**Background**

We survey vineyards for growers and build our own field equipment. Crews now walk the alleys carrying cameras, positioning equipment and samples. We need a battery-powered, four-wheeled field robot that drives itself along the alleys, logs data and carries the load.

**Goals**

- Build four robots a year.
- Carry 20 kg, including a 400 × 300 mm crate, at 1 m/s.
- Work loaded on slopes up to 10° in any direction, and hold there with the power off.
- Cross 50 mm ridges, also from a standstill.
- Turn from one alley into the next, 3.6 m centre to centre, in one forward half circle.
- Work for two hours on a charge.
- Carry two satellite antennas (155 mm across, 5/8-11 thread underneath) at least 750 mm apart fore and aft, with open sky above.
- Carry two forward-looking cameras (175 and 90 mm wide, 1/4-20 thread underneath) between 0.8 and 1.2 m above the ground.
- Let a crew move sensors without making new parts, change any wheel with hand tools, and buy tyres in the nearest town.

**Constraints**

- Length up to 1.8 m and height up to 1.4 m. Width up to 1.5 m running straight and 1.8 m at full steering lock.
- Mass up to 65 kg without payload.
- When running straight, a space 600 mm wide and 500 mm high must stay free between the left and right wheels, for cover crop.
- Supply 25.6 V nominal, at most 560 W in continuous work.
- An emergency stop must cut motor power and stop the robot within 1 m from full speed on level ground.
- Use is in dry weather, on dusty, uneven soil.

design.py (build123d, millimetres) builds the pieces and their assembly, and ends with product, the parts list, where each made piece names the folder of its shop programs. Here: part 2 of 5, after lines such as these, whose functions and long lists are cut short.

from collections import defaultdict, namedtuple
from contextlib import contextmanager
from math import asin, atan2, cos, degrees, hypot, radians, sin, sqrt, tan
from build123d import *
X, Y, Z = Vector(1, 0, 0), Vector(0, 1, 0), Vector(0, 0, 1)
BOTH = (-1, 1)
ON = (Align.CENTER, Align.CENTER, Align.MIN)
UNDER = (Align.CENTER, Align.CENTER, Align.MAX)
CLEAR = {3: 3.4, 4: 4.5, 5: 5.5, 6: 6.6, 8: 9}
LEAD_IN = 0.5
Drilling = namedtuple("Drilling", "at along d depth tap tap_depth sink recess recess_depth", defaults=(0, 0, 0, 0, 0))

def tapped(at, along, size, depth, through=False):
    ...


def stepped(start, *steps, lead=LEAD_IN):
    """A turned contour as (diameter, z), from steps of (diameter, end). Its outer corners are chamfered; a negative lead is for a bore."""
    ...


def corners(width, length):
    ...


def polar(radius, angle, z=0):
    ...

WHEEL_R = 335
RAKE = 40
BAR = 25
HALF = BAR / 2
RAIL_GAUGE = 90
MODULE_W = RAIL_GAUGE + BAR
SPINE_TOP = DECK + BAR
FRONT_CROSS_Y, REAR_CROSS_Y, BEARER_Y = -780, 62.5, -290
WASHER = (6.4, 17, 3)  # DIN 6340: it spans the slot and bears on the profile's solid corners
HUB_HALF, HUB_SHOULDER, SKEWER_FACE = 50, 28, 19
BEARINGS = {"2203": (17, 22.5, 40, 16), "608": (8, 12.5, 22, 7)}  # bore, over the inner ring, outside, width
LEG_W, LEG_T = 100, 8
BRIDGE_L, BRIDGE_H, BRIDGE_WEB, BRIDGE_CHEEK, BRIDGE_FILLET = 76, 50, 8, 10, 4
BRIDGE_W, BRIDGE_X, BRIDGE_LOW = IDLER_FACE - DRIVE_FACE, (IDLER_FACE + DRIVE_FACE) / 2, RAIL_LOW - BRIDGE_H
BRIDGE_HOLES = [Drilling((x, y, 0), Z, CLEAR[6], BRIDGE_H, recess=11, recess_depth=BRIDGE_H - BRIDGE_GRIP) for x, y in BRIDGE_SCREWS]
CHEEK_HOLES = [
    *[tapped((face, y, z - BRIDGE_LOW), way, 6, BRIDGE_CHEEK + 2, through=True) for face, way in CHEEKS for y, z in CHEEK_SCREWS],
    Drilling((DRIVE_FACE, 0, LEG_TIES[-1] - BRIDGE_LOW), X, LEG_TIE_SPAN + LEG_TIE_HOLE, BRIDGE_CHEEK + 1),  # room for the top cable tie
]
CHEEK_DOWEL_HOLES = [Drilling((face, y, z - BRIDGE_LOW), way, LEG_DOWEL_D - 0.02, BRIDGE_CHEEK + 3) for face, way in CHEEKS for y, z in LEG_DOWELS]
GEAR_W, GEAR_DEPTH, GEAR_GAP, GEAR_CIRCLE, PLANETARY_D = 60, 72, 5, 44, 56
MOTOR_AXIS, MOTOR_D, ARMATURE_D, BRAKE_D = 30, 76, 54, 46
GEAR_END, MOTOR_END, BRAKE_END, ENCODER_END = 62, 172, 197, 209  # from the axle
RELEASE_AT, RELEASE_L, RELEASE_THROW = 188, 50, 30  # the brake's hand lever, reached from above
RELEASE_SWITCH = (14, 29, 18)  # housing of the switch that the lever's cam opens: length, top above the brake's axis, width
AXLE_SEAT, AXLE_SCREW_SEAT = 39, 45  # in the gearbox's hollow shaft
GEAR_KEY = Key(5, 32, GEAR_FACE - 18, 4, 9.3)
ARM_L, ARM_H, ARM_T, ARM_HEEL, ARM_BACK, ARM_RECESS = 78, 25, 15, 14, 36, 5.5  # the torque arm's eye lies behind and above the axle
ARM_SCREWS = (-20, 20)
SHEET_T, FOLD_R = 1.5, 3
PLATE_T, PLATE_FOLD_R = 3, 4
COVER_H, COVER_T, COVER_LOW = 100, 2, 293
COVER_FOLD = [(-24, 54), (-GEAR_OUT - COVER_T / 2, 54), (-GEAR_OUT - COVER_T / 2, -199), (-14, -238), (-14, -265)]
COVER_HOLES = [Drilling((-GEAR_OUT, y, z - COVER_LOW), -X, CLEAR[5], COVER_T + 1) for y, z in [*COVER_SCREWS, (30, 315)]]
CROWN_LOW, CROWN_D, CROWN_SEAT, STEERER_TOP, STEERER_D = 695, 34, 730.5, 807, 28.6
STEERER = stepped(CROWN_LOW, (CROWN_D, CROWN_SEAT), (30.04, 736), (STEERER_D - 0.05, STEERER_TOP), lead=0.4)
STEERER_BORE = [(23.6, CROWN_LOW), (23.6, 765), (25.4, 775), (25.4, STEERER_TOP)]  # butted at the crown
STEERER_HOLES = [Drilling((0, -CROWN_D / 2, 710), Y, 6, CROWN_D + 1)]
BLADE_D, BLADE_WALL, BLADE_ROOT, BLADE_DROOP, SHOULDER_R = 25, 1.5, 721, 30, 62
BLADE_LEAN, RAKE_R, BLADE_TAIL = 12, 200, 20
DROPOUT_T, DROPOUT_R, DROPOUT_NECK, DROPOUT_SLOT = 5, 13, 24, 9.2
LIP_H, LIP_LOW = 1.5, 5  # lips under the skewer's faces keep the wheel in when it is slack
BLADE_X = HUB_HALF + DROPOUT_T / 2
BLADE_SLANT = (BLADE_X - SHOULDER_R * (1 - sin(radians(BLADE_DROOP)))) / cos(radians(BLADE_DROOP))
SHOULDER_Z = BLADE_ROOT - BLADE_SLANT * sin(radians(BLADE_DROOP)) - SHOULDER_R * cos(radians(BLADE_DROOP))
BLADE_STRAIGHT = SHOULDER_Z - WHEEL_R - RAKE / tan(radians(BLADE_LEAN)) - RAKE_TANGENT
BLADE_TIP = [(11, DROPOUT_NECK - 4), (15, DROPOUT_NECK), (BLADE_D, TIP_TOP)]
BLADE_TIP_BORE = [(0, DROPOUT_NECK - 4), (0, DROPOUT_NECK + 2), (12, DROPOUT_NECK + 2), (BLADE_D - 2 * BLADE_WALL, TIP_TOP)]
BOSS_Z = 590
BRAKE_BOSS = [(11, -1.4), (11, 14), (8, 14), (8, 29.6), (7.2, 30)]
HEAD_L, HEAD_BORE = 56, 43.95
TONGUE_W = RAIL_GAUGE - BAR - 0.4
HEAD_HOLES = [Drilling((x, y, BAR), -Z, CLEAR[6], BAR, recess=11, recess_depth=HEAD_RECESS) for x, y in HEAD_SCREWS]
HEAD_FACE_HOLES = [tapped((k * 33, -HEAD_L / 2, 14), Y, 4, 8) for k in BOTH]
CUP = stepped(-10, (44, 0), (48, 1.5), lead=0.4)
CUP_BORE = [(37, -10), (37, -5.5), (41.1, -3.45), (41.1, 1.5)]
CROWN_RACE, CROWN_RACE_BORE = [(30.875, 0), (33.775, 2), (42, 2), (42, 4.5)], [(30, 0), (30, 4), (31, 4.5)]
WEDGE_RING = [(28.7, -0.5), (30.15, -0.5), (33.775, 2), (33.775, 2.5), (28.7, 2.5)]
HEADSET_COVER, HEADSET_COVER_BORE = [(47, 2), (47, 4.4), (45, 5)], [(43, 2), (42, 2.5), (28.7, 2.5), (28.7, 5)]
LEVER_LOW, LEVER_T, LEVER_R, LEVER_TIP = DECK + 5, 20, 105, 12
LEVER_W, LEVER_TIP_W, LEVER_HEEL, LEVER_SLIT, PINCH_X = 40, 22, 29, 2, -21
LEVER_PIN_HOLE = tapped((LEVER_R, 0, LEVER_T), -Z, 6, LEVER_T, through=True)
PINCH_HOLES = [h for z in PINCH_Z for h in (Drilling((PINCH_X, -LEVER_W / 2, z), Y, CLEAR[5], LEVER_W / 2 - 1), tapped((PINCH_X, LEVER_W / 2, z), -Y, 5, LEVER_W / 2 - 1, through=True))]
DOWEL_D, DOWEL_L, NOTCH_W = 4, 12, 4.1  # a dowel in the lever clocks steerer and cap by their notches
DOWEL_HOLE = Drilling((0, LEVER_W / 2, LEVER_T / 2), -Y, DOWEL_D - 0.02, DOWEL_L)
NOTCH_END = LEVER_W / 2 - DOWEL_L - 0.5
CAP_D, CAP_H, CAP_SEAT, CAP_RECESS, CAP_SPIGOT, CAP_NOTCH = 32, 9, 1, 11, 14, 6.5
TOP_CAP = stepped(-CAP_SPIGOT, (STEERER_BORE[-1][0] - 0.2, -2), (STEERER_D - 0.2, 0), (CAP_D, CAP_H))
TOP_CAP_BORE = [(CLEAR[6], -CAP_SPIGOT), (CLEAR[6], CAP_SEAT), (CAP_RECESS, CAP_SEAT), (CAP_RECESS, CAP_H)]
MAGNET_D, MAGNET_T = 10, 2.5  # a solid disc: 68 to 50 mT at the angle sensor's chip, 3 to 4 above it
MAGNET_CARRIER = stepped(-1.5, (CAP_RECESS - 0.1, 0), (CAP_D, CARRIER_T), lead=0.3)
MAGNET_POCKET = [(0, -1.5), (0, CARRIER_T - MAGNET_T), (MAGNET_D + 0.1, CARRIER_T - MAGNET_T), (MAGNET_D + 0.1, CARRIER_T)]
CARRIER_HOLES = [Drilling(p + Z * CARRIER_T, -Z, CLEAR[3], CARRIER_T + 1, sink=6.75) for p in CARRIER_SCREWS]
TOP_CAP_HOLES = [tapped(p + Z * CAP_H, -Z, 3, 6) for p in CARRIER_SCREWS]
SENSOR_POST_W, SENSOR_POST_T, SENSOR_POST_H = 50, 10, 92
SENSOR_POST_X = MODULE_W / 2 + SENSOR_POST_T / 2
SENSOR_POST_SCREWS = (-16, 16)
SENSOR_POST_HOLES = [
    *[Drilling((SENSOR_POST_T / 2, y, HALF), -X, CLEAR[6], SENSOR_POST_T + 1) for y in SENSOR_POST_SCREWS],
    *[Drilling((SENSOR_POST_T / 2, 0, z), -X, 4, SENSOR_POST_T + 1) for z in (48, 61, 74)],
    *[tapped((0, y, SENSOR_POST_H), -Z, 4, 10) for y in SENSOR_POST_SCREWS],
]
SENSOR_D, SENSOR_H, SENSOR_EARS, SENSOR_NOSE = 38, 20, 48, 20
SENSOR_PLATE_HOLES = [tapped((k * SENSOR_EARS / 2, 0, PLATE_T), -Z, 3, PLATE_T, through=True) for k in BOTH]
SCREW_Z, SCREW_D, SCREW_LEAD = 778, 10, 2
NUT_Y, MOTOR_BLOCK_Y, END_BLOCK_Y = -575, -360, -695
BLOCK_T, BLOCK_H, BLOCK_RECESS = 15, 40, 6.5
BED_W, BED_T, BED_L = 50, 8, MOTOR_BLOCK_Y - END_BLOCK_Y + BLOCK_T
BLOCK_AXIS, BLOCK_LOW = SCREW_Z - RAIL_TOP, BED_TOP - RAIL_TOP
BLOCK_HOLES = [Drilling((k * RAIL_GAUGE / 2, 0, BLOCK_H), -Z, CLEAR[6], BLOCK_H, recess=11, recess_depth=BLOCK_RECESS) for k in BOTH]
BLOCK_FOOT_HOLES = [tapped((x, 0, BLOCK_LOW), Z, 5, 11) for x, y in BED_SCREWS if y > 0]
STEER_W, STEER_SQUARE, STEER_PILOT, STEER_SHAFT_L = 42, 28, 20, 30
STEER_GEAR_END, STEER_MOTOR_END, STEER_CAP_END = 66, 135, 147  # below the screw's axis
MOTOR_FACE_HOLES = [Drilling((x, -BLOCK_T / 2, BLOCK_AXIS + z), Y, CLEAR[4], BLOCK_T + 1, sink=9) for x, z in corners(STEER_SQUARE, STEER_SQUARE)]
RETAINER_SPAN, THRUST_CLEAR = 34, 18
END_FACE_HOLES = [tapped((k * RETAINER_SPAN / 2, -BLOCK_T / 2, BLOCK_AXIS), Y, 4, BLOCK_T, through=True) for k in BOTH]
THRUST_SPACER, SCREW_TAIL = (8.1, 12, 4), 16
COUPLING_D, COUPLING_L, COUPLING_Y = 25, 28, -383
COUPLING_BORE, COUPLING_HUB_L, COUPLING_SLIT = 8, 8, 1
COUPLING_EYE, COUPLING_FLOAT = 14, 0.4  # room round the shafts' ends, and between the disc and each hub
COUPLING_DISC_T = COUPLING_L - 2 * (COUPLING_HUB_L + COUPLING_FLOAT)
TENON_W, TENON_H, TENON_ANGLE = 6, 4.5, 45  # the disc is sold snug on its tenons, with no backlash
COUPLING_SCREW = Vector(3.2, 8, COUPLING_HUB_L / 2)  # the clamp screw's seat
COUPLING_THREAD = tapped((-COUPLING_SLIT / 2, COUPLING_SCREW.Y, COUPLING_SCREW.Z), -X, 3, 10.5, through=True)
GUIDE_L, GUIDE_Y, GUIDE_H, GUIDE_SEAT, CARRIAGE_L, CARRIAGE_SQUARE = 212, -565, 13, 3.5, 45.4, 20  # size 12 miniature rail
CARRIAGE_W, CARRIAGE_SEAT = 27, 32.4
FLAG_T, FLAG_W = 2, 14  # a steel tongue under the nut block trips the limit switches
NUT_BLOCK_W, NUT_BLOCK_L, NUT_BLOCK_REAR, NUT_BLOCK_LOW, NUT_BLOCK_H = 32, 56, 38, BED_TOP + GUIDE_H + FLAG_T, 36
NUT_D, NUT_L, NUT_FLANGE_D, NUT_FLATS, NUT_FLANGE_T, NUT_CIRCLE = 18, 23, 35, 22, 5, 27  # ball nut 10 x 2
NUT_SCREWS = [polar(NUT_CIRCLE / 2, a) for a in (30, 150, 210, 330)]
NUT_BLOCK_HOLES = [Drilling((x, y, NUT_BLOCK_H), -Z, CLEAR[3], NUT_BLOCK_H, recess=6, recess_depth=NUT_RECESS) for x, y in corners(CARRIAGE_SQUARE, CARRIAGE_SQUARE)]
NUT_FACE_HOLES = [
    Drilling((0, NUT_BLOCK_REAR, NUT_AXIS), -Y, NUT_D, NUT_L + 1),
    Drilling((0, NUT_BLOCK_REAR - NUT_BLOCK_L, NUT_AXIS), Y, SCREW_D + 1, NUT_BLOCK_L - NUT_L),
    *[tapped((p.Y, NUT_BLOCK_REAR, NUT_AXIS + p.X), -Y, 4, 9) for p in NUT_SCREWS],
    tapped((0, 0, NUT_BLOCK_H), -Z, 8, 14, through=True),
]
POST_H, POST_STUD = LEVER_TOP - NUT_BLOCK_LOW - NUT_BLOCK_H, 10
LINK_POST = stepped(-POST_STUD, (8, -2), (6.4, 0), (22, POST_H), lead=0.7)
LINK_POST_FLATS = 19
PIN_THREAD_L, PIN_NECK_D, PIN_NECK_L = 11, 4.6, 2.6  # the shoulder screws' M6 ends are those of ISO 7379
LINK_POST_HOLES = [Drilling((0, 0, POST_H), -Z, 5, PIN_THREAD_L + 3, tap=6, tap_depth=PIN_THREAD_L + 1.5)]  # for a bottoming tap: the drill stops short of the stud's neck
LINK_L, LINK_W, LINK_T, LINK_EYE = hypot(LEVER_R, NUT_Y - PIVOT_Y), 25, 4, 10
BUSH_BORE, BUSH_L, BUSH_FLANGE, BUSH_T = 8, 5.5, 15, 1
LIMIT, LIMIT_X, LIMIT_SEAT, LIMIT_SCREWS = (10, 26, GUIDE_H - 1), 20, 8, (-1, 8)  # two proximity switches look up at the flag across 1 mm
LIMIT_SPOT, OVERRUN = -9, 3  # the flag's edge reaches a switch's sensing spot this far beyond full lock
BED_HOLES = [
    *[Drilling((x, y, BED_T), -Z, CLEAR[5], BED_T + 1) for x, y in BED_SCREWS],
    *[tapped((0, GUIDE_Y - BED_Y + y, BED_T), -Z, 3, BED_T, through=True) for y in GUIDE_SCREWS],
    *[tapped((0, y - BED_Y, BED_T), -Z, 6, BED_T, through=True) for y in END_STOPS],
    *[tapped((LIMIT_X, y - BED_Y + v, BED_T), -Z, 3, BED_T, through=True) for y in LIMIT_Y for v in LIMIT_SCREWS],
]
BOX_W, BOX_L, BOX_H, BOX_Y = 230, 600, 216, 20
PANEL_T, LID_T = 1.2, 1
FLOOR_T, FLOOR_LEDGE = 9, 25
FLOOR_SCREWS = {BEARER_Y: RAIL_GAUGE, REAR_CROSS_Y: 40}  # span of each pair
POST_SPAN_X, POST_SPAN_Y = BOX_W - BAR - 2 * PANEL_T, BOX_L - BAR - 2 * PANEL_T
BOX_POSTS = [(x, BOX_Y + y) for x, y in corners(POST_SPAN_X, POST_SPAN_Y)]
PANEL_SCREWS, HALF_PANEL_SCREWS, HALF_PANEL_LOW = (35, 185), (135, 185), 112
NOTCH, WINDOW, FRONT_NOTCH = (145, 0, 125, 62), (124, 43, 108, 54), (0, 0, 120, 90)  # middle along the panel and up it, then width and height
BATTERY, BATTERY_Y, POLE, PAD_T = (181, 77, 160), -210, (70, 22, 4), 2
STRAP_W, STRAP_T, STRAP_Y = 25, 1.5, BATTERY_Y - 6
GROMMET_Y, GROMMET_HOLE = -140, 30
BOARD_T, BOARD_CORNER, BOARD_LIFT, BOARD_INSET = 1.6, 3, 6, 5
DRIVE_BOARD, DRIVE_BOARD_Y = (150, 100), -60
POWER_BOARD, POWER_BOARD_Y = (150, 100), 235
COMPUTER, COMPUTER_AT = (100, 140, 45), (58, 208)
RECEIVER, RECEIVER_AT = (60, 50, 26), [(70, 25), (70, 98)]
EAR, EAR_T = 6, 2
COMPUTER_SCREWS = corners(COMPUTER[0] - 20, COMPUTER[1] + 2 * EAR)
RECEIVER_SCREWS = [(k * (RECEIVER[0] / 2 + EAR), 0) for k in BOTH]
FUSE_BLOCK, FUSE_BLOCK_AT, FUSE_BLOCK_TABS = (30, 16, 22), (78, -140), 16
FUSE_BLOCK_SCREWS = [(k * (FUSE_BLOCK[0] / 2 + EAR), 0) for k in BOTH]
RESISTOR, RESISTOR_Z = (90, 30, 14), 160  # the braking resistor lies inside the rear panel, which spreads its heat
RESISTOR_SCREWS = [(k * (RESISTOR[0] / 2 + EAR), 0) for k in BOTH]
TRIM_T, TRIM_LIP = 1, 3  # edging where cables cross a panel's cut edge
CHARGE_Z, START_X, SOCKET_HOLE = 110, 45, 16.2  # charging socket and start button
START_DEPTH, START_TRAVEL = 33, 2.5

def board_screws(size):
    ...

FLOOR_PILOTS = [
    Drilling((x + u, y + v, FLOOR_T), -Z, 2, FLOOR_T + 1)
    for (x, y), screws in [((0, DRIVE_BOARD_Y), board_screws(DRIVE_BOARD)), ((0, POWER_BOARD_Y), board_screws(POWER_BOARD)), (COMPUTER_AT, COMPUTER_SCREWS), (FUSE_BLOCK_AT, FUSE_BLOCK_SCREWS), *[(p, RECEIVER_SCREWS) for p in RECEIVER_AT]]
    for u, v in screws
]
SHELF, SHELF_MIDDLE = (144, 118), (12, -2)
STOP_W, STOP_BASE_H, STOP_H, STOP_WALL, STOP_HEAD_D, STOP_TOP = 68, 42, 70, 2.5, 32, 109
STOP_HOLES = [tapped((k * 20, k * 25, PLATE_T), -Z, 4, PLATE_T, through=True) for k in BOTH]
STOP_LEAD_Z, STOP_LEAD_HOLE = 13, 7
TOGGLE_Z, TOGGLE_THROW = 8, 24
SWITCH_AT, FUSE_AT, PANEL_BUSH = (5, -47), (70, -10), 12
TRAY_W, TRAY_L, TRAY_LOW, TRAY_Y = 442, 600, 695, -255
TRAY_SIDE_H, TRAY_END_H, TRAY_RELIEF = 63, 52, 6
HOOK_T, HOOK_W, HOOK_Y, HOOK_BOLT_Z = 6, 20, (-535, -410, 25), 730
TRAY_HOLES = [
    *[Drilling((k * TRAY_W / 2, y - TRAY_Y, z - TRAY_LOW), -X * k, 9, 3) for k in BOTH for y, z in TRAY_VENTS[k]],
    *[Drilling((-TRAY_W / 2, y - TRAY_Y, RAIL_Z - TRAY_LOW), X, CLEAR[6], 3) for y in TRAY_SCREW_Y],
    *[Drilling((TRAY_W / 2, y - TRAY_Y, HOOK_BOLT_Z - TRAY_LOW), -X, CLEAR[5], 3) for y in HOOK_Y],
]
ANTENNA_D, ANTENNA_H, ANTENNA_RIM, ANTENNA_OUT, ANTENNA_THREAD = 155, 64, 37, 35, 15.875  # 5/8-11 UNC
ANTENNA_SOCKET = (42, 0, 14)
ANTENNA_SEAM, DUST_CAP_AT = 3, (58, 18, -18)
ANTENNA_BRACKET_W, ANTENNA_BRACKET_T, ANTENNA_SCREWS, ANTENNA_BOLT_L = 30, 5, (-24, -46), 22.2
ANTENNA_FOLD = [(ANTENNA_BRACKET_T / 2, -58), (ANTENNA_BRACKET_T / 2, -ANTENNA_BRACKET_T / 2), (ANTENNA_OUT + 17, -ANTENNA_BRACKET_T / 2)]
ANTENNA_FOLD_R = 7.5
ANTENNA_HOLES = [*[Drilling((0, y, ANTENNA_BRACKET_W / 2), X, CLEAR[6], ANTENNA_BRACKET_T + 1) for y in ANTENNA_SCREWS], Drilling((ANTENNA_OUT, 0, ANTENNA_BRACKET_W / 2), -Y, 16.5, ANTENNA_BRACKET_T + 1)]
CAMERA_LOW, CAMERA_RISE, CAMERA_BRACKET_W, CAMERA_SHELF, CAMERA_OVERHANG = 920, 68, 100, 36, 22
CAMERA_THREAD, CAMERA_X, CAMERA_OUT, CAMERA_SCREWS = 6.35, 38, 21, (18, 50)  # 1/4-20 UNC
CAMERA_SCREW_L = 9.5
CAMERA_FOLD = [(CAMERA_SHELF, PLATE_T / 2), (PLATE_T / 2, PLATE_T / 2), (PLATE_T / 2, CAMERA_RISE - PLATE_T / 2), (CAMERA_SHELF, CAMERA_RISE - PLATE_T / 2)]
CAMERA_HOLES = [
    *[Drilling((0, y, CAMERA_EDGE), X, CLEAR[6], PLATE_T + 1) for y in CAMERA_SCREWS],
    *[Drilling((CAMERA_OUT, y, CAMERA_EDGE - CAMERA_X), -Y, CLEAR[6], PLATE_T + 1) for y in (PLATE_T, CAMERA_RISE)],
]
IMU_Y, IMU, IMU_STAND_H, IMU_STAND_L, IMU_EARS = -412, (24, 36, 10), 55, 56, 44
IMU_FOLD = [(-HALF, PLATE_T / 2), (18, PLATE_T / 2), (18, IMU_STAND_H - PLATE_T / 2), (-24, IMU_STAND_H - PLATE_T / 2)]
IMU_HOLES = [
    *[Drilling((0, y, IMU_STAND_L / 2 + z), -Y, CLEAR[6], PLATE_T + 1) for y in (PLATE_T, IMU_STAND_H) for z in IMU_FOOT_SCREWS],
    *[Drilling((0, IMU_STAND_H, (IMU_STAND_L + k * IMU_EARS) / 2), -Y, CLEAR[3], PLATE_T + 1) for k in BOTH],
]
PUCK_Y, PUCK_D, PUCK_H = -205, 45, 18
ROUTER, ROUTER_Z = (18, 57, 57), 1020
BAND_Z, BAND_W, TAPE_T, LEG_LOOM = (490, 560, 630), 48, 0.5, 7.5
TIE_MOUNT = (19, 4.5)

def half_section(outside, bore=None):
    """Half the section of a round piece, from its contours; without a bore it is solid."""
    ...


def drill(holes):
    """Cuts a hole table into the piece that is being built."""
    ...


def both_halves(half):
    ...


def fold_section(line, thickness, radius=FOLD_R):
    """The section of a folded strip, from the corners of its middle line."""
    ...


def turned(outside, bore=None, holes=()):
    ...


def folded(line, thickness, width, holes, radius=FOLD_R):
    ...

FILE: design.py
def make_leg_bridge():
    with BuildPart() as bridge:
        with BuildSketch(Plane.XZ), Locations((BRIDGE_X, 0)):
            Rectangle(BRIDGE_W, BRIDGE_H, align=(Align.CENTER, Align.MIN))
            RectangleRounded(BRIDGE_W - 2 * BRIDGE_CHEEK, 2 * (BRIDGE_H - BRIDGE_WEB), BRIDGE_FILLET, mode=Mode.SUBTRACT)
        extrude(amount=BRIDGE_L / 2, both=True)
        drill(BRIDGE_HOLES + CHEEK_HOLES + CHEEK_DOWEL_HOLES)
    return bridge.part


def make_drive_cover():
    return folded(COVER_FOLD, COVER_T, COVER_H, COVER_HOLES)


# The drive gearmotor: z runs out along the axle from its mounting face, the motor lies along x.
MOTOR_PLANE = Plane((0, 0, MOTOR_AXIS), x_dir=Y, z_dir=X)
MOTOR_LINE = Axis(MOTOR_PLANE.origin, X)
GEAR_THREADS = [
    *[tapped(polar(GEAR_CIRCLE / 2, 90 * k, GEAR_DEPTH), -Z, 5, 11, through=True) for k in range(4)],
    *[tapped((x, GEAR_W / 2, ARM_T / 2), -Y, 5, 13, through=True) for x in ARM_SCREWS],
]


def make_drive_gearbox():
    with BuildPart() as case:
        Box(GEAR_W, GEAR_W, GEAR_DEPTH, align=ON)
        fillet(case.edges().filter_by(Axis.Z), 1.5)
        revolve(MOTOR_PLANE * half_section([(PLANETARY_D, GEAR_W / 2), (PLANETARY_D, GEAR_END)]), MOTOR_LINE)
        revolve(half_section([(25.2, 0), (25.2, 40), (48, 40), (48, 53), (25.2, 53), (25.2, GEAR_DEPTH)]), Axis.Z, mode=Mode.SUBTRACT)
        revolve(MOTOR_PLANE * half_section([(20, 0), (20, 26), (8.2, 26), (8.2, GEAR_END)]), MOTOR_LINE, mode=Mode.SUBTRACT)
        drill(GEAR_THREADS)
    return case.part


def make_drive_output():
    with BuildPart() as sleeve:
        revolve(half_section([(25, 0), (25, 41), (42, 41), (46, 45), (46, 52), (25, 52), (25, GEAR_DEPTH - 3)], [(14, 0), (14, AXLE_SEAT), (CLEAR[5], AXLE_SEAT), (CLEAR[5], AXLE_SCREW_SEAT), (10, AXLE_SCREW_SEAT), (10, GEAR_DEPTH - 3)]), Axis.Z)
        Box(GEAR_KEY.roof, GEAR_KEY.w, AXLE_SEAT, align=(Align.MIN, Align.CENTER, Align.MIN), mode=Mode.SUBTRACT)
    return sleeve.part


def on_motor_axis(outside, bore=None):
    with BuildPart() as piece:
        revolve(MOTOR_PLANE * half_section(outside, bore), MOTOR_LINE)
    return piece.part


def make_drive_motor():
    return on_motor_axis(stepped(GEAR_END, (MOTOR_D, MOTOR_END), lead=1), [(8.2, GEAR_END), (8.2, GEAR_END + 6), (ARMATURE_D + 1, GEAR_END + 6), (ARMATURE_D + 1, MOTOR_END - 6), (8.2, MOTOR_END - 6), (8.2, MOTOR_END)])


def make_drive_armature():
    return on_motor_axis(stepped(13.5, (8, GEAR_END + 12), (ARMATURE_D, MOTOR_END - 26), (23, MOTOR_END - 9), (8, MOTOR_END), (6, ENCODER_END - 4)))


RELEASE_PIVOT = Vector(RELEASE_AT, 0, MOTOR_AXIS + BRAKE_D / 2)


def make_drive_brake():
    """The release's cam opens a sealed switch on its top before it lifts the plate."""
    length, top, width = RELEASE_SWITCH
    with BuildPart() as brake:
        add(on_motor_axis(stepped(MOTOR_END, (BRAKE_D, MOTOR_END + 4), (40, MOTOR_END + 8), (BRAKE_D, BRAKE_END)), [(6.2, MOTOR_END), (6.2, BRAKE_END)]))
        with Locations((RELEASE_AT, top, MOTOR_AXIS)):
            Box(length, top / 2, width, align=(Align.CENTER, Align.MAX, Align.CENTER))
        revolve(Pos(RELEASE_PIVOT) * half_section([(9.2, -8.1), (9.2, -3.9), (6.1, -3.9), (6.1, 0)]), Axis(RELEASE_PIVOT, Z), mode=Mode.SUBTRACT)
    return brake.part


def make_release_lever():
    """Its cam lifts the brake's plate and stays past centre; the robot cannot start until it is thrown back."""
    with BuildPart() as lever:
        revolve(half_section([(9, -8), (9, -4), (6, -4), (6, 1)]), Axis.Z)
        with BuildSketch(Plane.YZ):
            add(fold_section([(-5, 2), (RELEASE_L - PLATE_T / 2, 2), (RELEASE_L - PLATE_T / 2, -10)], PLATE_T))
        extrude(amount=5, both=True)
    return lever.part


def make_drive_encoder():
    return on_motor_axis(stepped(BRAKE_END, (30, ENCODER_END)), [(6.2, BRAKE_END), (6.2, ENCODER_END - 3), (0, ENCODER_END - 3), (0, ENCODER_END)])


# ======== Fork and headset


def fork_foot():
    """The swaged end of the left blade with its dropout, about the wheel's axis."""
    with BuildSketch() as dropout:
        Circle(DROPOUT_R)
        Polygon((-12, 5), (12, 5), (6, DROPOUT_NECK + 1), (-6, DROPOUT_NECK + 1), align=None)
        with Locations((0, -DROPOUT_R - (DROPOUT_SLOT - 9) / 2)):
            SlotCenterToCenter(2 * DROPOUT_R, DROPOUT_SLOT, rotation=90, mode=Mode.SUBTRACT)
    with BuildPart() as foot:
        revolve(half_section(BLADE_TIP, BLADE_TIP_BORE), Axis.Z)
        extrude(Plane.YZ * dropout.sketch, DROPOUT_T / 2, both=True)
        with BuildSketch(Plane.YZ.offset(DROPOUT_T / 2)):
            add(dropout.sketch)
            Circle(SKEWER_FACE / 2 + 0.5, mode=Mode.SUBTRACT)
            with Locations((0, -LIP_LOW)):
                Rectangle(2 * DROPOUT_R, DROPOUT_R, align=(Align.CENTER, Align.MAX), mode=Mode.INTERSECT)
        extrude(amount=LIP_H)
    return foot.part


def make_fork():
    heading = Vector(cos(radians(BLADE_DROOP)), 0, -sin(radians(BLADE_DROOP)))
    with BuildPart() as fork:
        with BuildLine():
            slant = Line(Z * BLADE_ROOT, Z * BLADE_ROOT + heading * BLADE_SLANT)
            shoulder = TangentArc(slant @ 1, (BLADE_X, 0, SHOULDER_Z), tangent=heading)
            upright = Line(shoulder @ 1, shoulder @ 1 - Z * BLADE_STRAIGHT)
            rake = TangentArc(upright @ 1, upright @ 1 - Vector(0, 1 - cos(radians(BLADE_LEAN)), sin(radians(BLADE_LEAN))) * RAKE_R, tangent=-Z)
            Line(rake @ 1, rake @ 1 + (rake % 1) * BLADE_TAIL)
        with BuildSketch(Plane(Z * BLADE_ROOT, x_dir=Y, z_dir=heading)):
            Circle(BLADE_D / 2)
            Circle(BLADE_D / 2 - BLADE_WALL, mode=Mode.SUBTRACT)
        sweep()
        with Locations((0, 0, CROWN_LOW)):  # the cope for the crown
            Cylinder(CROWN_D / 2 - 1, STEERER_TOP - CROWN_LOW, align=ON, mode=Mode.SUBTRACT)
        with Locations(Pos(BLADE_X, -RAKE, WHEEL_R) * Rot(-BLADE_LEAN, 0, 0)):
            add(fork_foot())
        with Locations(Plane((BLADE_X, -BLADE_D / 2, BOSS_Z), z_dir=-Y)):
            add(turned(BRAKE_BOSS))
        mirror(about=Plane.YZ)
        revolve(half_section(STEERER, STEERER_BORE), Axis.Z)
        drill(STEERER_HOLES)
        with Locations((0, STEERER_D / 2, LEVER_LOW + (LEVER_T - DOWEL_D) / 2 - 1)):  # notched when the steerer is cut to length
            Box(NOTCH_W, DOWEL_L, LEVER_T, align=ON, mode=Mode.SUBTRACT)
    return fork.part


def make_head_block():
    with BuildPart() as block:
        Box(MODULE_W, HEAD_L, BAR, align=ON)
        Box(TONGUE_W, HEAD_L, BAR, align=UNDER)
        Hole(HEAD_BORE / 2)
        chamfer(block.edges().filter_by(GeomType.CIRCLE), LEAD_IN)
        drill(HEAD_HOLES + HEAD_FACE_HOLES)
    return block.part


def make_headset_cup():
    return turned(CUP, CUP_BORE)


def make_crown_race():
    return turned(CROWN_RACE, CROWN_RACE_BORE)


def make_compression_ring():
    with BuildPart() as wedge:
        revolve(half_section(WEDGE_RING, []), Axis.Z, 352)
    return wedge.part


def make_headset_cover():
    return turned(HEADSET_COVER, HEADSET_COVER_BORE)


def make_star_nut():
    bore = STEERER_BORE[-1][0] + 0.08  # its blades bite into the steerer
    with BuildPart() as nut:
        for z in (0, -8):
            revolve(half_section([(8, z - 3), (bore, z - 1), (bore, z), (8, z - 2)], []), Axis.Z)
        with PolarLocations(bore / 2, 6):
            Box(10, 2, 30, mode=Mode.SUBTRACT)
        Cylinder(5, 12, align=UNDER)
        Hole(3)
    return nut.part


def make_top_cap():
    with BuildPart() as cap:
        revolve(half_section(TOP_CAP, TOP_CAP_BORE), Axis.Z)
        with BuildSketch(Plane.XY.offset(-CAP_SPIGOT)):
            SlotCenterPoint((0, STEERER_D / 2), (0, NOTCH_END), NOTCH_W)
        extrude(amount=CAP_NOTCH, mode=Mode.SUBTRACT)
        drill(TOP_CAP_HOLES)
    return cap.part


def make_magnet_carrier():
    return turned(MAGNET_CARRIER, MAGNET_POCKET, CARRIER_HOLES)


def make_disc_magnet():
    return turned(stepped(0, (MAGNET_D, MAGNET_T), lead=0.2))


LEVER_OUTLINE = both_halves([(-LEVER_HEEL, LEVER_W / 2), (LEVER_W / 4, LEVER_W / 2), (LEVER_R + LEVER_TIP, LEVER_TIP_W / 2)])

def make_steering_lever():
    with BuildPart() as lever:
        with BuildSketch():
            Polygon(*LEVER_OUTLINE, align=None)
            Circle(STEERER_D / 2, mode=Mode.SUBTRACT)
        extrude(amount=LEVER_T)
        chamfer(lever.edges().filter_by(GeomType.CIRCLE), LEAD_IN)
        Box(LEVER_HEEL, LEVER_SLIT, LEVER_T, align=(Align.MAX, Align.CENTER, Align.MIN), mode=Mode.SUBTRACT)
        drill([LEVER_PIN_HOLE, DOWEL_HOLE, *PINCH_HOLES])
    return lever.part


def make_sensor_post():
    with BuildPart() as post:
        Box(SENSOR_POST_T, SENSOR_POST_W, SENSOR_POST_H, align=ON)
        drill(SENSOR_POST_HOLES)
    return post.part


def make_sensor_plate():
    with BuildPart() as plate:
        with BuildSketch() as outline:
            Polygon(*both_halves([(-30, 12), (-10, SENSOR_POST_W / 2), (SENSOR_POST_X + SENSOR_POST_T / 2 + 2, SENSOR_POST_W / 2)]), align=None)
            fillet(outline.vertices(), 3)
            Circle(SENSOR_NOSE / 2, mode=Mode.SUBTRACT)
            with Locations(*[(SENSOR_POST_X, y) for y in SENSOR_POST_SCREWS]):
                Circle(CLEAR[4] / 2, mode=Mode.SUBTRACT)
        extrude(amount=PLATE_T)
        drill(SENSOR_PLATE_HOLES)
    return plate.part


def make_angle_sensor():
    with BuildPart() as sensor:
        revolve(half_section(stepped(-PLATE_T - 1, (SENSOR_NOSE - 0.3, 0), (SENSOR_D, SENSOR_H))), Axis.Z)
        with BuildSketch():
            SlotCenterToCenter(SENSOR_EARS, 9)
            with GridLocations(SENSOR_EARS, 1, 2, 1):
                Circle(CLEAR[3] / 2, mode=Mode.SUBTRACT)
        extrude(amount=3)
    return sensor.part


# ======== Steering slide


def cross_block(bore, face_holes):
    """A block that lies on both side rails and reaches down between them; its bore is given from the front face backward."""
    with BuildPart() as block:
        Box(MODULE_W, BLOCK_T, BLOCK_H, align=ON)
        Box(TONGUE_W, BLOCK_T, -BLOCK_LOW, align=UNDER)
        front = Plane((0, -BLOCK_T / 2, BLOCK_AXIS), z_dir=Y)
        revolve(front * half_section(bore), Axis(front.origin, Y), mode=Mode.SUBTRACT)
        drill(BLOCK_HOLES + BLOCK_FOOT_HOLES + face_holes)
    return block.part


def make_motor_block():
    return cross_block([(STEER_PILOT, 0), (STEER_PILOT, BLOCK_T - LEAD_IN), (STEER_PILOT + 2 * LEAD_IN, BLOCK_T)], MOTOR_FACE_HOLES)


def make_end_block():
    _, _, seat, width = BEARINGS["608"]
    return cross_block([(seat + 2 * LEAD_IN, 0), (seat, LEAD_IN), (seat, width), (THRUST_CLEAR, width), (THRUST_CLEAR, BLOCK_T)], END_FACE_HOLES)


def make_bearing_retainer():
    with BuildPart() as plate:
        with BuildSketch():
            RectangleRounded(RETAINER_SPAN + 14, 30, 4)
            Circle(THRUST_CLEAR / 2, mode=Mode.SUBTRACT)
            with GridLocations(RETAINER_SPAN, 1, 2, 1):
                Circle(CLEAR[4] / 2, mode=Mode.SUBTRACT)
        extrude(amount=PLATE_T)
    return plate.part


def make_guide_bed():
    with BuildPart() as bed:
        Box(BED_W, BED_L, BED_T, align=ON)
        drill(BED_HOLES)
    return bed.part


def guide_section(play):
    with BuildSketch(Plane.XZ) as section:
        Polygon(*[(x, z) for z, x in both_halves([(0, 6 + play), (3.6, 6 + play), (4.6, 5 + play), (5.4, 5 + play), (6.4, 6 + play), (8 + play, 6 + play)])], align=None)
    return section.sketch


def make_guide_rail():
    with BuildPart() as rail:
        extrude(guide_section(0), GUIDE_L / 2, both=True)
        with Locations((0, 0, 8)), GridLocations(1, 25, 1, 9):
            CounterBoreHole(1.75, 3, 8 - GUIDE_SEAT)
    return rail.part


CARRIAGE_THREADS = [tapped((x, y, GUIDE_H), -Z, 3, 3.5, through=True) for x, y in corners(CARRIAGE_SQUARE, CARRIAGE_SQUARE)]


def make_guide_carriage():
    with BuildPart() as carriage:
        with Locations((0, 0, 3)):
            Box(CARRIAGE_W, CARRIAGE_SEAT, GUIDE_H - 3, align=ON)
            Box(CARRIAGE_W - 1, CARRIAGE_L, GUIDE_H - 3.5, align=ON)
        extrude(guide_section(0.1), CARRIAGE_L, both=True, mode=Mode.SUBTRACT)
        drill(CARRIAGE_THREADS)
    return carriage.part


def make_limit_switch():
    with BuildPart() as switch:
        Box(*LIMIT, align=ON)
        chamfer(switch.edges().group_by(Axis.Z)[-1], 0.6)
        with Locations(*[(0, y, LIMIT[2]) for y in LIMIT_SCREWS]):
            CounterBoreHole(1.6, 3, LIMIT[2] - LIMIT_SEAT)
        with Locations((0, LIMIT_SPOT, LIMIT[2])):
            Hole(3, 0.1)
    return switch.part


def make_limit_flag():
    with BuildPart() as flag:
        with BuildSketch() as outline:
            Rectangle(NUT_BLOCK_W - 3, CARRIAGE_SEAT)
            Rectangle(LIMIT_X + LIMIT[0] / 2, FLAG_W, align=(Align.MIN, Align.CENTER))
            fillet(outline.vertices(), 1)
            with GridLocations(CARRIAGE_SQUARE, CARRIAGE_SQUARE, 2, 2):
                Circle(CLEAR[3] / 2, mode=Mode.SUBTRACT)
        extrude(amount=FLAG_T)
    return flag.part


def make_nut_block():
    with BuildPart() as block:
        with Locations((0, NUT_BLOCK_REAR - NUT_BLOCK_L / 2)):
            Box(NUT_BLOCK_W, NUT_BLOCK_L, NUT_BLOCK_H, align=ON)
        drill(NUT_BLOCK_HOLES + NUT_FACE_HOLES)
    return block.part


# The ball screw: z runs backward from the front face of the end block. Its 8 mm ends lie under the root of the track.
SCREW_FRONT = END_BLOCK_Y - BLOCK_T / 2
SCREW_L = COUPLING_Y - 1 - SCREW_FRONT


def make_ball_screw():
    return turned(stepped(-SCREW_TAIL, (8, BEARINGS["608"][3] + THRUST_SPACER[2]), (SCREW_D, SCREW_L - 14), (8, SCREW_L), lead=0.3))


def make_ball_nut():
    with BuildPart() as nut:
        revolve(half_section(stepped(-NUT_L, (NUT_D - 0.02, 0), (NUT_FLANGE_D, NUT_FLANGE_T))), Axis.Z)
        Box(2 * NUT_FLANGE_D, NUT_FLATS, 3 * NUT_L, mode=Mode.INTERSECT)
        Hole(SCREW_D / 2 + 0.05)
        drill([Drilling(p, Z, CLEAR[4], NUT_FLANGE_T + 1) for p in NUT_SCREWS])
    return nut.part


def make_coupling_hub():
    """Its outer face lies on z = 0, and the clamp screw crosses the slit along x."""
    with BuildPart() as hub:
        Cylinder(COUPLING_D / 2, COUPLING_HUB_L, align=ON)
        Hole(COUPLING_BORE / 2)
        chamfer(hub.edges().group_by(Axis.Z)[0], LEAD_IN)
        with BuildSketch(Plane.XY.offset(COUPLING_HUB_L)):
            Circle(COUPLING_D / 2)
            Rectangle(2 * COUPLING_D, TENON_W, rotation=TENON_ANGLE, mode=Mode.INTERSECT)
            Circle(COUPLING_EYE / 2, mode=Mode.SUBTRACT)
        extrude(amount=TENON_H)
        Box(COUPLING_SLIT, COUPLING_D, COUPLING_HUB_L, align=(Align.CENTER, Align.MIN, Align.MIN), mode=Mode.SUBTRACT)
        drill([Drilling(COUPLING_SCREW, X, 6, COUPLING_D / 2), Drilling(COUPLING_SCREW, -X, CLEAR[3], COUPLING_SCREW.X), COUPLING_THREAD])
    return hub.part


def make_coupling_disc():
    with BuildPart() as disc:
        Cylinder(COUPLING_D / 2, COUPLING_DISC_T)
        Hole(COUPLING_EYE / 2)
        with Locations(*[Location((0, 0, k * COUPLING_DISC_T / 2), -k * TENON_ANGLE) for k in BOTH]):
            Box(2 * COUPLING_D, TENON_W, 2 * TENON_H, mode=Mode.SUBTRACT)
    return disc.part


# The steering gearmotor: its shaft points along z from the mounting face, the motor lies along x.
STEER_PLANE = Plane((0, 0, -STEER_W / 2 - 1), x_dir=Y, z_dir=X)
STEER_LINE = Axis(STEER_PLANE.origin, X)
STEER_THREADS = [tapped((x, y, 0), -Z, 4, 8, through=True) for x, y in corners(STEER_SQUARE, STEER_SQUARE)]


def make_steering_gearbox():
    with BuildPart() as case:
        Box(STEER_W, STEER_W, STEER_W + 2, align=UNDER)
        chamfer(case.edges().filter_by(Axis.Z), 2)
        Cylinder(STEER_PILOT / 2 - 0.05, 2, align=ON)
        revolve(STEER_PLANE * half_section([(STEER_W - 6, STEER_W / 2), (STEER_W, STEER_W / 2 + 3), (STEER_W, STEER_GEAR_END)]), STEER_LINE)
        Cylinder(4.05, 60, mode=Mode.SUBTRACT)
        drill(STEER_THREADS)
    return case.part


def make_steering_motor():
    with BuildPart() as can:
        revolve(STEER_PLANE * half_section(stepped(STEER_GEAR_END, (STEER_W + 1.5, STEER_MOTOR_END - 24), (STEER_W, STEER_MOTOR_END))), STEER_LINE)
        for angle in (-35, 145):  # vents over the brushes
            way = Vector(0, cos(radians(angle)), -sin(radians(angle)))
            with BuildSketch(Plane(STEER_PLANE.origin + X * (STEER_MOTOR_END - 16) + way * (STEER_W / 2 - 5), x_dir=X, z_dir=way)):
                SlotOverall(17, 6, rotation=90)
            extrude(amount=6, mode=Mode.SUBTRACT)
    return can.part


def make_steering_encoder():
    with BuildPart() as cap:
        revolve(STEER_PLANE * half_section(stepped(STEER_MOTOR_END, (STEER_W, STEER_CAP_END), lead=1)), STEER_LINE)
    return cap.part


def make_steering_shaft():
    return turned(stepped(-29, (8, STEER_SHAFT_L)))


def make_link_post():
    with BuildPart() as post:
        revolve(half_section(LINK_POST), Axis.Z)
        with Locations((0, 0, POST_H)), GridLocations(LINK_POST_FLATS + 6, 1, 2, 1):  # spanner flats
            Box(6, 30, POST_H / 2, align=UNDER, mode=Mode.SUBTRACT)
        drill(LINK_POST_HOLES)
    return post.part


def make_steering_link():
    with BuildPart() as link:
        with BuildSketch():
            with Locations((LINK_L / 2, 0)):
                RectangleRounded(LINK_L + LINK_W, LINK_W, 5)
                with GridLocations(LINK_L, 1, 2, 1):
                    Circle(LINK_EYE / 2, mode=Mode.SUBTRACT)
        extrude(amount=LINK_T)
    return link.part


def make_link_bush():
    with BuildPart() as bush:
        with Locations((0, 0, BUSH_T - BUSH_L)):
            Cylinder(LINK_EYE / 2, BUSH_L, align=ON)
        chamfer(bush.edges().filter_by(GeomType.CIRCLE).sort_by(Axis.Z)[0], 0.8, 0.8 * tan(radians(30)), reference=bush.faces().filter_by(GeomType.CYLINDER)[0])
        Cylinder(BUSH_FLANGE / 2, BUSH_T, align=ON)
        Hole(BUSH_BORE / 2)
        rims = bush.edges().filter_by(GeomType.CIRCLE).group_by(Axis.Z)[-1].sort_by(SortBy.RADIUS)
        chamfer(rims[0], 0.3 * BUSH_T)
        fillet(rims[-1], 0.2 * BUSH_T)
    return bush.part


def make_shoulder_screw():
    with BuildPart() as screw:
        revolve(half_section(stepped(-PIN_THREAD_L, (6, -PIN_NECK_L), (PIN_NECK_D, 0), (BUSH_BORE - 0.04, BUSH_L + 0.5), (13, 11.5), lead=0.25)), Axis.Z)
        extrude(hexagon(4, 11.5), -3.3, mode=Mode.SUBTRACT)
    return screw.part


# ======== Boxes and shelf


def make_box_floor():
    with BuildPart() as floor:
        with BuildSketch():
            with Locations((0, BOX_Y - FLOOR_LEDGE / 2)):
                RectangleRounded(BOX_W, BOX_L + FLOOR_LEDGE, 2)
            with Locations(*BOX_POSTS, *[(k * span / 2, y) for k in BOTH for y, span in FLOOR_SCREWS.items()]):
                Circle(CLEAR[6] / 2, mode=Mode.SUBTRACT)
            with Locations((0, REAR_CROSS_Y)), GridLocations(RAIL_GAUGE, 1, 2, 1):  # the crossings' screws stay within reach
                Circle(WASHER[1] / 2 + 1.5, mode=Mode.SUBTRACT)
            with Locations((0, GROMMET_Y)):
                Circle(GROMMET_HOLE / 2, mode=Mode.SUBTRACT)
            with Locations(*[(k * (BATTERY[0] / 2 + 4.5), STRAP_Y) for k in BOTH]):
                SlotCenterToCenter(STRAP_W, 9, rotation=90, mode=Mode.SUBTRACT)
        extrude(amount=FLOOR_T)
        with Locations(*[h.at for h in FLOOR_PILOTS]):
            Hole(FLOOR_PILOTS[0].d / 2)
    return floor.part


def panel(middle, width, span, opening=None, low=0, screws=PANEL_SCREWS, socket=False, resistor=False):
    with BuildPart() as sheet:
        with BuildSketch():
            with Locations((middle, low)):
                RectangleRounded(width, BOX_H - low, 1, align=(Align.CENTER, Align.MIN))
            with Locations(*[(middle + k * span / 2, z) for k in BOTH for z in screws]):
                Circle(CLEAR[6] / 2, mode=Mode.SUBTRACT)
            if opening:
                with Locations(opening[:2]):
                    RectangleRounded(*opening[2:], 2, mode=Mode.SUBTRACT)
            if socket:
                with Locations((middle, CHARGE_Z), (middle + START_X, CHARGE_Z)):
                    Circle(SOCKET_HOLE / 2, mode=Mode.SUBTRACT)
            if resistor:
                with Locations((middle, RESISTOR_Z)), Locations(*RESISTOR_SCREWS):
                    Circle(CLEAR[3] / 2, mode=Mode.SUBTRACT)
        extrude(amount=PANEL_T / 2, both=True)
    return sheet.part


def make_outer_panel():
    return panel(BOX_Y, BOX_L, POST_SPAN_Y, NOTCH)


def make_inner_panel():
    return panel(BOX_Y, BOX_L, POST_SPAN_Y, WINDOW)


def make_front_panel():
    return panel(0, POST_SPAN_X + BAR, POST_SPAN_X, FRONT_NOTCH)


def make_half_panel():
    return panel(0, POST_SPAN_X + BAR, POST_SPAN_X, low=HALF_PANEL_LOW, screws=HALF_PANEL_SCREWS)


def make_rear_panel():
    return panel(0, POST_SPAN_X + BAR, POST_SPAN_X, resistor=True)


def make_socket_panel():
    return panel(0, POST_SPAN_X + BAR, POST_SPAN_X, socket=True, resistor=True)


def make_box_lid():
    with BuildPart() as lid:
        with BuildSketch():
            RectangleRounded(BOX_W, BOX_L, 2)
            with GridLocations(POST_SPAN_X, POST_SPAN_Y, 2, 2):
                Circle(CLEAR[6] / 2, mode=Mode.SUBTRACT)
        extrude(amount=LID_T)
    return lid.part


def bare_board(size):
    with BuildPart() as board:
        with BuildSketch():
            RectangleRounded(*size, BOARD_CORNER)
            with Locations(*board_screws(size)):
                Circle(1.6, mode=Mode.SUBTRACT)
        extrude(amount=BOARD_T)
    return board.part


def make_drive_board():
    return bare_board(DRIVE_BOARD)


def make_power_board():
    return bare_board(POWER_BOARD)


def make_battery():
    with BuildPart() as battery:
        Box(*BATTERY, align=ON)
        fillet(battery.edges().filter_by(Axis.Z), 4)
        with Locations((0, POLE[1], BATTERY[2])), GridLocations(2 * POLE[0], 1, 2, 1):  # M5 terminal studs
            Cylinder(7, POLE[2], align=ON)
            Cylinder(2.5, 13, align=ON)
    return battery.part


def make_battery_pad():
    with BuildPart() as pad:
        with BuildSketch():
            RectangleRounded(*BATTERY[:2], 4)
        extrude(amount=PAD_T)
    return pad.part


def make_grommet():
    rim, bore = GROMMET_HOLE + 5, GROMMET_HOLE - 5
    return turned([(rim, -2), (rim, 0), (GROMMET_HOLE, 0), (GROMMET_HOLE, FLOOR_T), (rim, FLOOR_T), (rim, FLOOR_T + 2)], stepped(-2, (bore, FLOOR_T + 2), lead=-1))


# Sockets of the bought units: kind, and place on the face that looks along -x.
MOUTHS = {"USB-A": (13, 6, 12), "RJ45": (11.9, 6.8, 13), "barrel": (6, 6, 10), "SMA": (6, 6, 4), "micro USB": (8, 3, 6), "USB-C": (9, 3.5, 7)}
COMPUTER_PORTS = {
    "stereo": ("USB-A", -14, 14), "depth": ("USB-A", 8, 14), "imu": ("USB-A", 30, 14), "lan": ("RJ45", 54, 14),
    "rtk1": ("USB-A", -36, 14), "rtk2": ("USB-A", -58, 14), "left": ("USB-A", -58, 32), "right": ("USB-A", -36, 32), "power": ("barrel", -10, 32), "router": ("USB-A", 30, 32),
}
RECEIVER_PORTS = {"antenna": ("SMA", -16, 9), "radio": ("SMA", 16, 9), "data": ("micro USB", 14, 20), "power": ("barrel", -8, 19)}


def sockets(ports, face):
    for kind, y, z in ports.values():
        wide, high, deep = MOUTHS[kind]
        with BuildSketch(Plane.YZ.offset(face)) as mouth:
            with Locations((y, z)):
                Circle(wide / 2) if wide == high else Rectangle(wide, high)
        extrude(mouth.sketch, deep, mode=Mode.SUBTRACT)


def make_computer():
    with BuildPart() as case:
        Box(*COMPUTER, align=ON)
        fillet(case.edges().filter_by(Axis.Z), 2)
        with Locations((0, 0, COMPUTER[2])), GridLocations(1, 10, 1, 13):  # cooling fins
            Box(COMPUTER[0] - 8, 3, 8, align=ON)
        Box(COMPUTER[0] - 6, COMPUTER[1] + 4 * EAR, EAR_T, align=ON)
        with Locations(*COMPUTER_SCREWS):
            Hole(CLEAR[3] / 2)
        sockets(COMPUTER_PORTS, -COMPUTER[0] / 2)
    return case.part


def make_receiver():
    with BuildPart() as case:
        Box(*RECEIVER, align=ON)
        fillet(case.edges().filter_by(Axis.X), 2)
        Box(RECEIVER[0] + 4 * EAR, 2 * EAR, EAR_T, align=ON)
        with Locations(*RECEIVER_SCREWS):
            Hole(CLEAR[3] / 2)
        sockets(RECEIVER_PORTS, -RECEIVER[0] / 2)
    return case.part


def make_fuse_block():
    with BuildPart() as holder:
        Box(*FUSE_BLOCK, align=ON)
        fillet(holder.edges().filter_by(Axis.Z), 2)
        Box(FUSE_BLOCK[0] + 4 * EAR, 2 * EAR, EAR_T, align=ON)
        with Locations((0, 0, FUSE_BLOCK[2])), GridLocations(FUSE_BLOCK_TABS, 1, 2, 1):
            Box(0.8, 6.3, 8, align=ON)
        with Locations(*FUSE_BLOCK_SCREWS):
            Hole(CLEAR[3] / 2)
    return holder.part


def make_braking_resistor():
    with BuildPart() as case:
        Box(*RESISTOR, align=ON)
        chamfer(case.edges().filter_by(Axis.X).group_by(Axis.Z)[-1], 2)
        Box(RESISTOR[0] + 4 * EAR, RESISTOR[1], EAR_T, align=ON)
        with Locations(*RESISTOR_SCREWS):
            Hole(CLEAR[3] / 2)
    return case.part


def make_edge_trim(opening):
    """A rubber channel over the edge of a panel's opening."""
    *middle, width, height = opening
    with BuildPart() as trim:
        with BuildSketch(), Locations(tuple(middle)):
            RectangleRounded(width + 2 * TRIM_LIP, height + 2 * TRIM_LIP, 2 + TRIM_LIP)
            RectangleRounded(width - 2 * TRIM_T, height - 2 * TRIM_T, 2 - TRIM_T, mode=Mode.SUBTRACT)
        extrude(amount=PANEL_T / 2 + TRIM_T, both=True)
        with BuildSketch(), Locations(tuple(middle)):
            Rectangle(2 * width, 2 * height)
            RectangleRounded(width, height, 2, mode=Mode.SUBTRACT)
        extrude(amount=PANEL_T / 2, both=True, mode=Mode.SUBTRACT)
        split(bisect_by=Plane.ZX)
    return trim.part


def make_lead_grommet():
    rim = STOP_LEAD_HOLE + 3
    return turned([(rim, -1.5), (rim, 0), (STOP_LEAD_HOLE, 0), (STOP_LEAD_HOLE, STOP_WALL), (rim, STOP_WALL), (rim, STOP_WALL + 1.5)], [(3.1, -1.5), (3.1, STOP_WALL + 1.5)])


def make_charge_socket():
    return turned([(14, -14), (16, -12), (16, 0), (19, 0), (19, 2), (16, 2), (16, 7)], [(0, -14), (0, -4), (13, -4), (13, 7)])


def make_start_switch():
    with BuildPart() as switch:
        revolve(half_section([(14, -26), (14, -15), (16, -15), (16, 0), (18, 0), (18, 1.2), (16.4, 2)], [(0, -26), (0, -4 - START_TRAVEL), (12.1, -4 - START_TRAVEL), (12.1, 2)]), Axis.Z)
        with Locations((0, 0, -START_DEPTH)), GridLocations(8, 1, 2, 1):
            Box(0.5, 2.8, 7, align=ON)
    return switch.part


def make_start_button():
    return turned(stepped(-4, (12, 2.3), lead=0.3))


def make_shelf():
    with BuildPart() as shelf:
        with BuildSketch():
            with Locations(SHELF_MIDDLE):
                RectangleRounded(*SHELF, 6)
            with GridLocations(RAIL_GAUGE, 1, 2, 1):
                Circle(CLEAR[6] / 2, mode=Mode.SUBTRACT)
            with Locations(SWITCH_AT, FUSE_AT):
                Circle(PANEL_BUSH / 2 + 0.15, mode=Mode.SUBTRACT)
        extrude(amount=PLATE_T)
        drill(STOP_HOLES)
    return shelf.part


def stop_shell(low, high, floor):
    with BuildPart() as shell:
        with BuildSketch(Plane.XY.offset(low)):
            RectangleRounded(STOP_W, STOP_W, 5)
        extrude(amount=high - low)
        with BuildSketch(Plane.XY.offset(low + floor)):
            RectangleRounded(STOP_W - 2 * STOP_WALL, STOP_W - 2 * STOP_WALL, 3)
        extrude(amount=high - low - STOP_WALL, mode=Mode.SUBTRACT)
    return shell.part


def make_stop_base():
    with BuildPart() as base:
        add(stop_shell(0, STOP_BASE_H, STOP_WALL))
        with Locations(*[h.at for h in STOP_HOLES]):
            Hole(CLEAR[4] / 2)
        drill([Drilling((-STOP_W / 2, 0, STOP_LEAD_Z), X, STOP_LEAD_HOLE, 2 * STOP_WALL)])
    return base.part


def make_stop_lid():
    with BuildPart() as lid:
        add(stop_shell(STOP_BASE_H, STOP_H, 0))
        fillet(lid.edges().group_by(Axis.Z)[-1], 2)
        with Locations((0, 0, STOP_H)):
            Hole(11)
            with GridLocations(STOP_W - 13, STOP_W - 13, 2, 2):  # sunk lid screws
                Hole(3, 1.5)
    return lid.part


def make_stop_collar():
    return turned(stepped(STOP_H - 40, (29, STOP_H - STOP_WALL), (22, STOP_H), (27, STOP_H + 16)), [(0, STOP_H - 40), (0, STOP_H + 2), (18.2, STOP_H + 2), (18.2, STOP_H + 16)])


def make_stop_button():
    return turned([(18, STOP_H + 6), (18, STOP_H + 20), (27, STOP_H + 20), (28, STOP_TOP - 7), (STOP_HEAD_D + 4, STOP_TOP - 5), (STOP_HEAD_D + 4, STOP_TOP - 2), (STOP_HEAD_D - 6, STOP_TOP)])


def make_main_switch():
    with BuildPart() as switch:
        Box(34, 18, 22, align=UNDER)
        Cylinder(PANEL_BUSH / 2, 10, align=ON)
        with Locations((0, 0, TOGGLE_Z - 3.6)):
            Cylinder(3.6, 10, align=ON, mode=Mode.SUBTRACT)
        with Locations((0, 0, -22)), GridLocations(22, 1, 2, 1):
            Box(0.8, 6.3, 8, align=UNDER)
    return switch.part


def make_switch_lever():
    with BuildPart() as lever:
        with Locations(Location((0, 0, TOGGLE_Z), (0, -TOGGLE_THROW / 2, 0))):
            Sphere(3.5)
            Cone(1.6, 2.2, 17, align=ON)
    return lever.part


def make_fuse_holder():
    with BuildPart() as holder:
        revolve(half_section(stepped(-34, (PANEL_BUSH, 0), (16, 11))), Axis.Z)
        with Locations((0, 0, -34)), GridLocations(1, 7, 1, 2):
            Box(6.3, 0.8, 8, align=UNDER)
    return holder.part


# ======== Tray and sensors


def tray_fold(width, height):
    edge = (width - SHEET_T) / 2
    return [(-edge, height), (-edge, SHEET_T / 2), (edge, SHEET_T / 2), (edge, height)]


def make_tray():
    with BuildPart() as tray:
        extrude(Plane.XZ * fold_section(tray_fold(TRAY_W, TRAY_SIDE_H), SHEET_T), TRAY_L / 2 - TRAY_RELIEF, both=True)
        extrude(Plane.YZ * fold_section(tray_fold(TRAY_L, TRAY_END_H), SHEET_T), TRAY_W / 2 - TRAY_RELIEF, both=True)
        drill(TRAY_HOLES)
    return tray.part


def make_tray_hook():
    """x runs out from the spine's side, y up from its top."""
    low = HOOK_BOLT_Z - SPINE_TOP
    with BuildPart() as hook:
        with BuildSketch() as outline:
            Polygon((0, low - 12), (HOOK_T, low - 12), (HOOK_T, -4), (HOOK_T + 12, 3), (HOOK_T + 12, 9), (0, 9), align=None)
            fillet(outline.vertices().group_by(Axis.Y)[-1], 4)
        extrude(amount=HOOK_W / 2, both=True)
        drill([Drilling((0, -HALF, 0), X, CLEAR[6], HOOK_T + 1), Drilling((0, low, 0), X, CLEAR[5], HOOK_T + 1)])
    return hook.part


def make_antenna_bracket():
    return folded(ANTENNA_FOLD, ANTENNA_BRACKET_T, ANTENNA_BRACKET_W, ANTENNA_HOLES, ANTENNA_FOLD_R)


def make_antenna_base():
    with BuildPart() as base:
        revolve(half_section([(34, 0), (40, 6), (60, 14), (92, ANTENNA_RIM - 7), (ANTENNA_D - 8, ANTENNA_RIM - 5), (ANTENNA_D, ANTENNA_RIM)]), Axis.Z)
        with Locations(ANTENNA_SOCKET):
            Cylinder(6, ANTENNA_RIM - ANTENNA_SOCKET[2] - 2, align=ON)
        Cylinder(ANTENNA_THREAD / 2, 20, align=ON, mode=Mode.SUBTRACT)
    return base.part


def make_antenna_dome():
    with BuildPart() as dome:
        with BuildSketch(Plane.XZ) as section:
            with BuildLine():
                spigot, skirt = ANTENNA_D / 2 - ANTENNA_SEAM, ANTENNA_RIM + ANTENNA_SEAM
                Polyline((0, ANTENNA_H), (0, ANTENNA_RIM), (spigot, ANTENNA_RIM), (spigot, skirt), (ANTENNA_D / 2, skirt), (ANTENNA_D / 2, skirt + 4))
                TangentArc((0, ANTENNA_H), (ANTENNA_D / 2, skirt + 4), tangent=(1, 0))
            make_face()
            fillet(section.vertices().group_by(Axis.X)[-1].sort_by(Axis.Y)[-1], 6)
        revolve(axis=Axis.Z)
    return dome.part

def make_dust_cap():
    """The socket's cap, which hangs by its strap from a ring round the socket."""
    socket, cap = Vector(ANTENNA_SOCKET), Vector(DUST_CAP_AT)
    with BuildPart() as piece:
        with BuildSketch(Plane.XY.offset(socket.Z)):
            SlotCenterPoint(((socket.X + cap.X) / 2, (socket.Y + cap.Y) / 2), (cap.X, cap.Y), 2.5)
            with Locations((socket.X, socket.Y)):
                Circle(8)
                Circle(6, mode=Mode.SUBTRACT)
        extrude(amount=1.5)
        with Locations(cap):
            Cylinder(1, socket.Z - cap.Z, align=ON)
            add(turned(stepped(-14, (13, 0), lead=1), [(10, -14), (10, -2), (0, -2), (0, 0)]))
    return piece.part


def make_antenna_bolt():
    with BuildPart() as bolt:
        extrude(hexagon(23.8), 10)
        Cylinder(ANTENNA_THREAD / 2, ANTENNA_BOLT_L, align=UNDER)
    return bolt.part


def make_camera_bracket():
    return folded(CAMERA_FOLD, PLATE_T, CAMERA_BRACKET_W, CAMERA_HOLES, PLATE_FOLD_R)


def camera_face(size):
    return Plane((0, -size[1] / 2, size[2] / 2), x_dir=X, z_dir=-Y)


def make_camera(size):
    with BuildPart() as body:
        with BuildSketch(camera_face(size)):
            SlotOverall(size[0], size[2])
        extrude(amount=-size[1])
        fillet(body.edges().group_by(Axis.Y)[-1], 3)
        with BuildSketch(camera_face(size)):
            SlotOverall(size[0] - 4, size[2] - 4)
        extrude(amount=-2, mode=Mode.SUBTRACT)
        Cylinder(CAMERA_THREAD / 2, 8, align=ON, mode=Mode.SUBTRACT)
    return body.part


def make_camera_front(size, lenses):
    with BuildPart() as front:
        with BuildSketch(camera_face(size)):
            SlotOverall(size[0] - 4, size[2] - 4)
        extrude(amount=-2)
        with Locations(camera_face(size)), Locations(*[(x, 0) for x in lenses]):
            Hole(size[2] / 5, 1)
    return front.part


def make_camera_screw():
    return turned(stepped(-CAMERA_SCREW_L, (CAMERA_THREAD, 0), (11, 4), (18, 8)))


def make_imu_stand():
    return folded(IMU_FOLD, PLATE_T, IMU_STAND_L, IMU_HOLES, PLATE_FOLD_R)


def make_inertial_sensor():
    with BuildPart() as case:
        Box(*IMU, align=ON)
        chamfer(case.edges().group_by(Axis.Z)[-1], 1)
        Box(10, IMU_EARS + 8, EAR_T, align=ON)
        with GridLocations(1, IMU_EARS, 1, 2):
            Hole(CLEAR[3] / 2)
    return case.part


def make_radio_puck():
    with BuildPart() as puck:
        Cylinder(PUCK_D / 2, PUCK_H, align=ON)
        fillet(puck.edges().group_by(Axis.Z)[-1], 8)
    return puck.part


def make_router():
    with BuildPart() as case:
        Box(*ROUTER)
        fillet(case.edges().filter_by(Axis.X), 8)
        fillet(case.edges().group_by(Axis.X)[0], 2)
    return case.part


def make_leg_tape():
    hull = both_halves([(LEG_T, LEG_W / 2), (0, LEG_W / 2), (-LEG_LOOM - 0.2, LEG_LOOM / 4)])
    with BuildPart() as tape:
        with BuildSketch():
            Polygon(*hull, align=None)
            offset(amount=TAPE_T)
            Polygon(*hull, align=None, mode=Mode.SUBTRACT)
        extrude(amount=BAND_W / 2, both=True)
    return tape.part


def make_tie_mount():
    width, height = TIE_MOUNT
    with BuildPart() as mount:
        Box(width, width, 1.5, align=ON)
        Box(9, 8, height, align=ON)
        with Locations((0, 0, 1.5)):
            Box(5, 8, 1.6, align=ON, mode=Mode.SUBTRACT)
    return mount.part


def make_router_strap():
    hull = both_halves([(HALF, HALF), (-HALF, ROUTER[1] / 2), (-HALF - ROUTER[0], ROUTER[1] / 2)])
    with BuildPart() as strap:
        with BuildSketch():
            Polygon(*hull, align=None)
            offset(amount=1)
            Polygon(*hull, align=None, mode=Mode.SUBTRACT)
        extrude(amount=6, both=True)
    return strap.part


# ======== Standard parts

BUTTON_HEADS = {3: (5.7, 1.65, 2), 4: (7.6, 2.2, 2.5), 5: (9.5, 2.75, 3), 6: (10.5, 3.3, 4)}  # ISO 7380: head, height, key
CAP_HEADS = {3: (5.5, 2.5), 4: (7, 3), 5: (8.5, 4), 6: (10, 5), 8: (13, 6)}  # ISO 4762: head, key
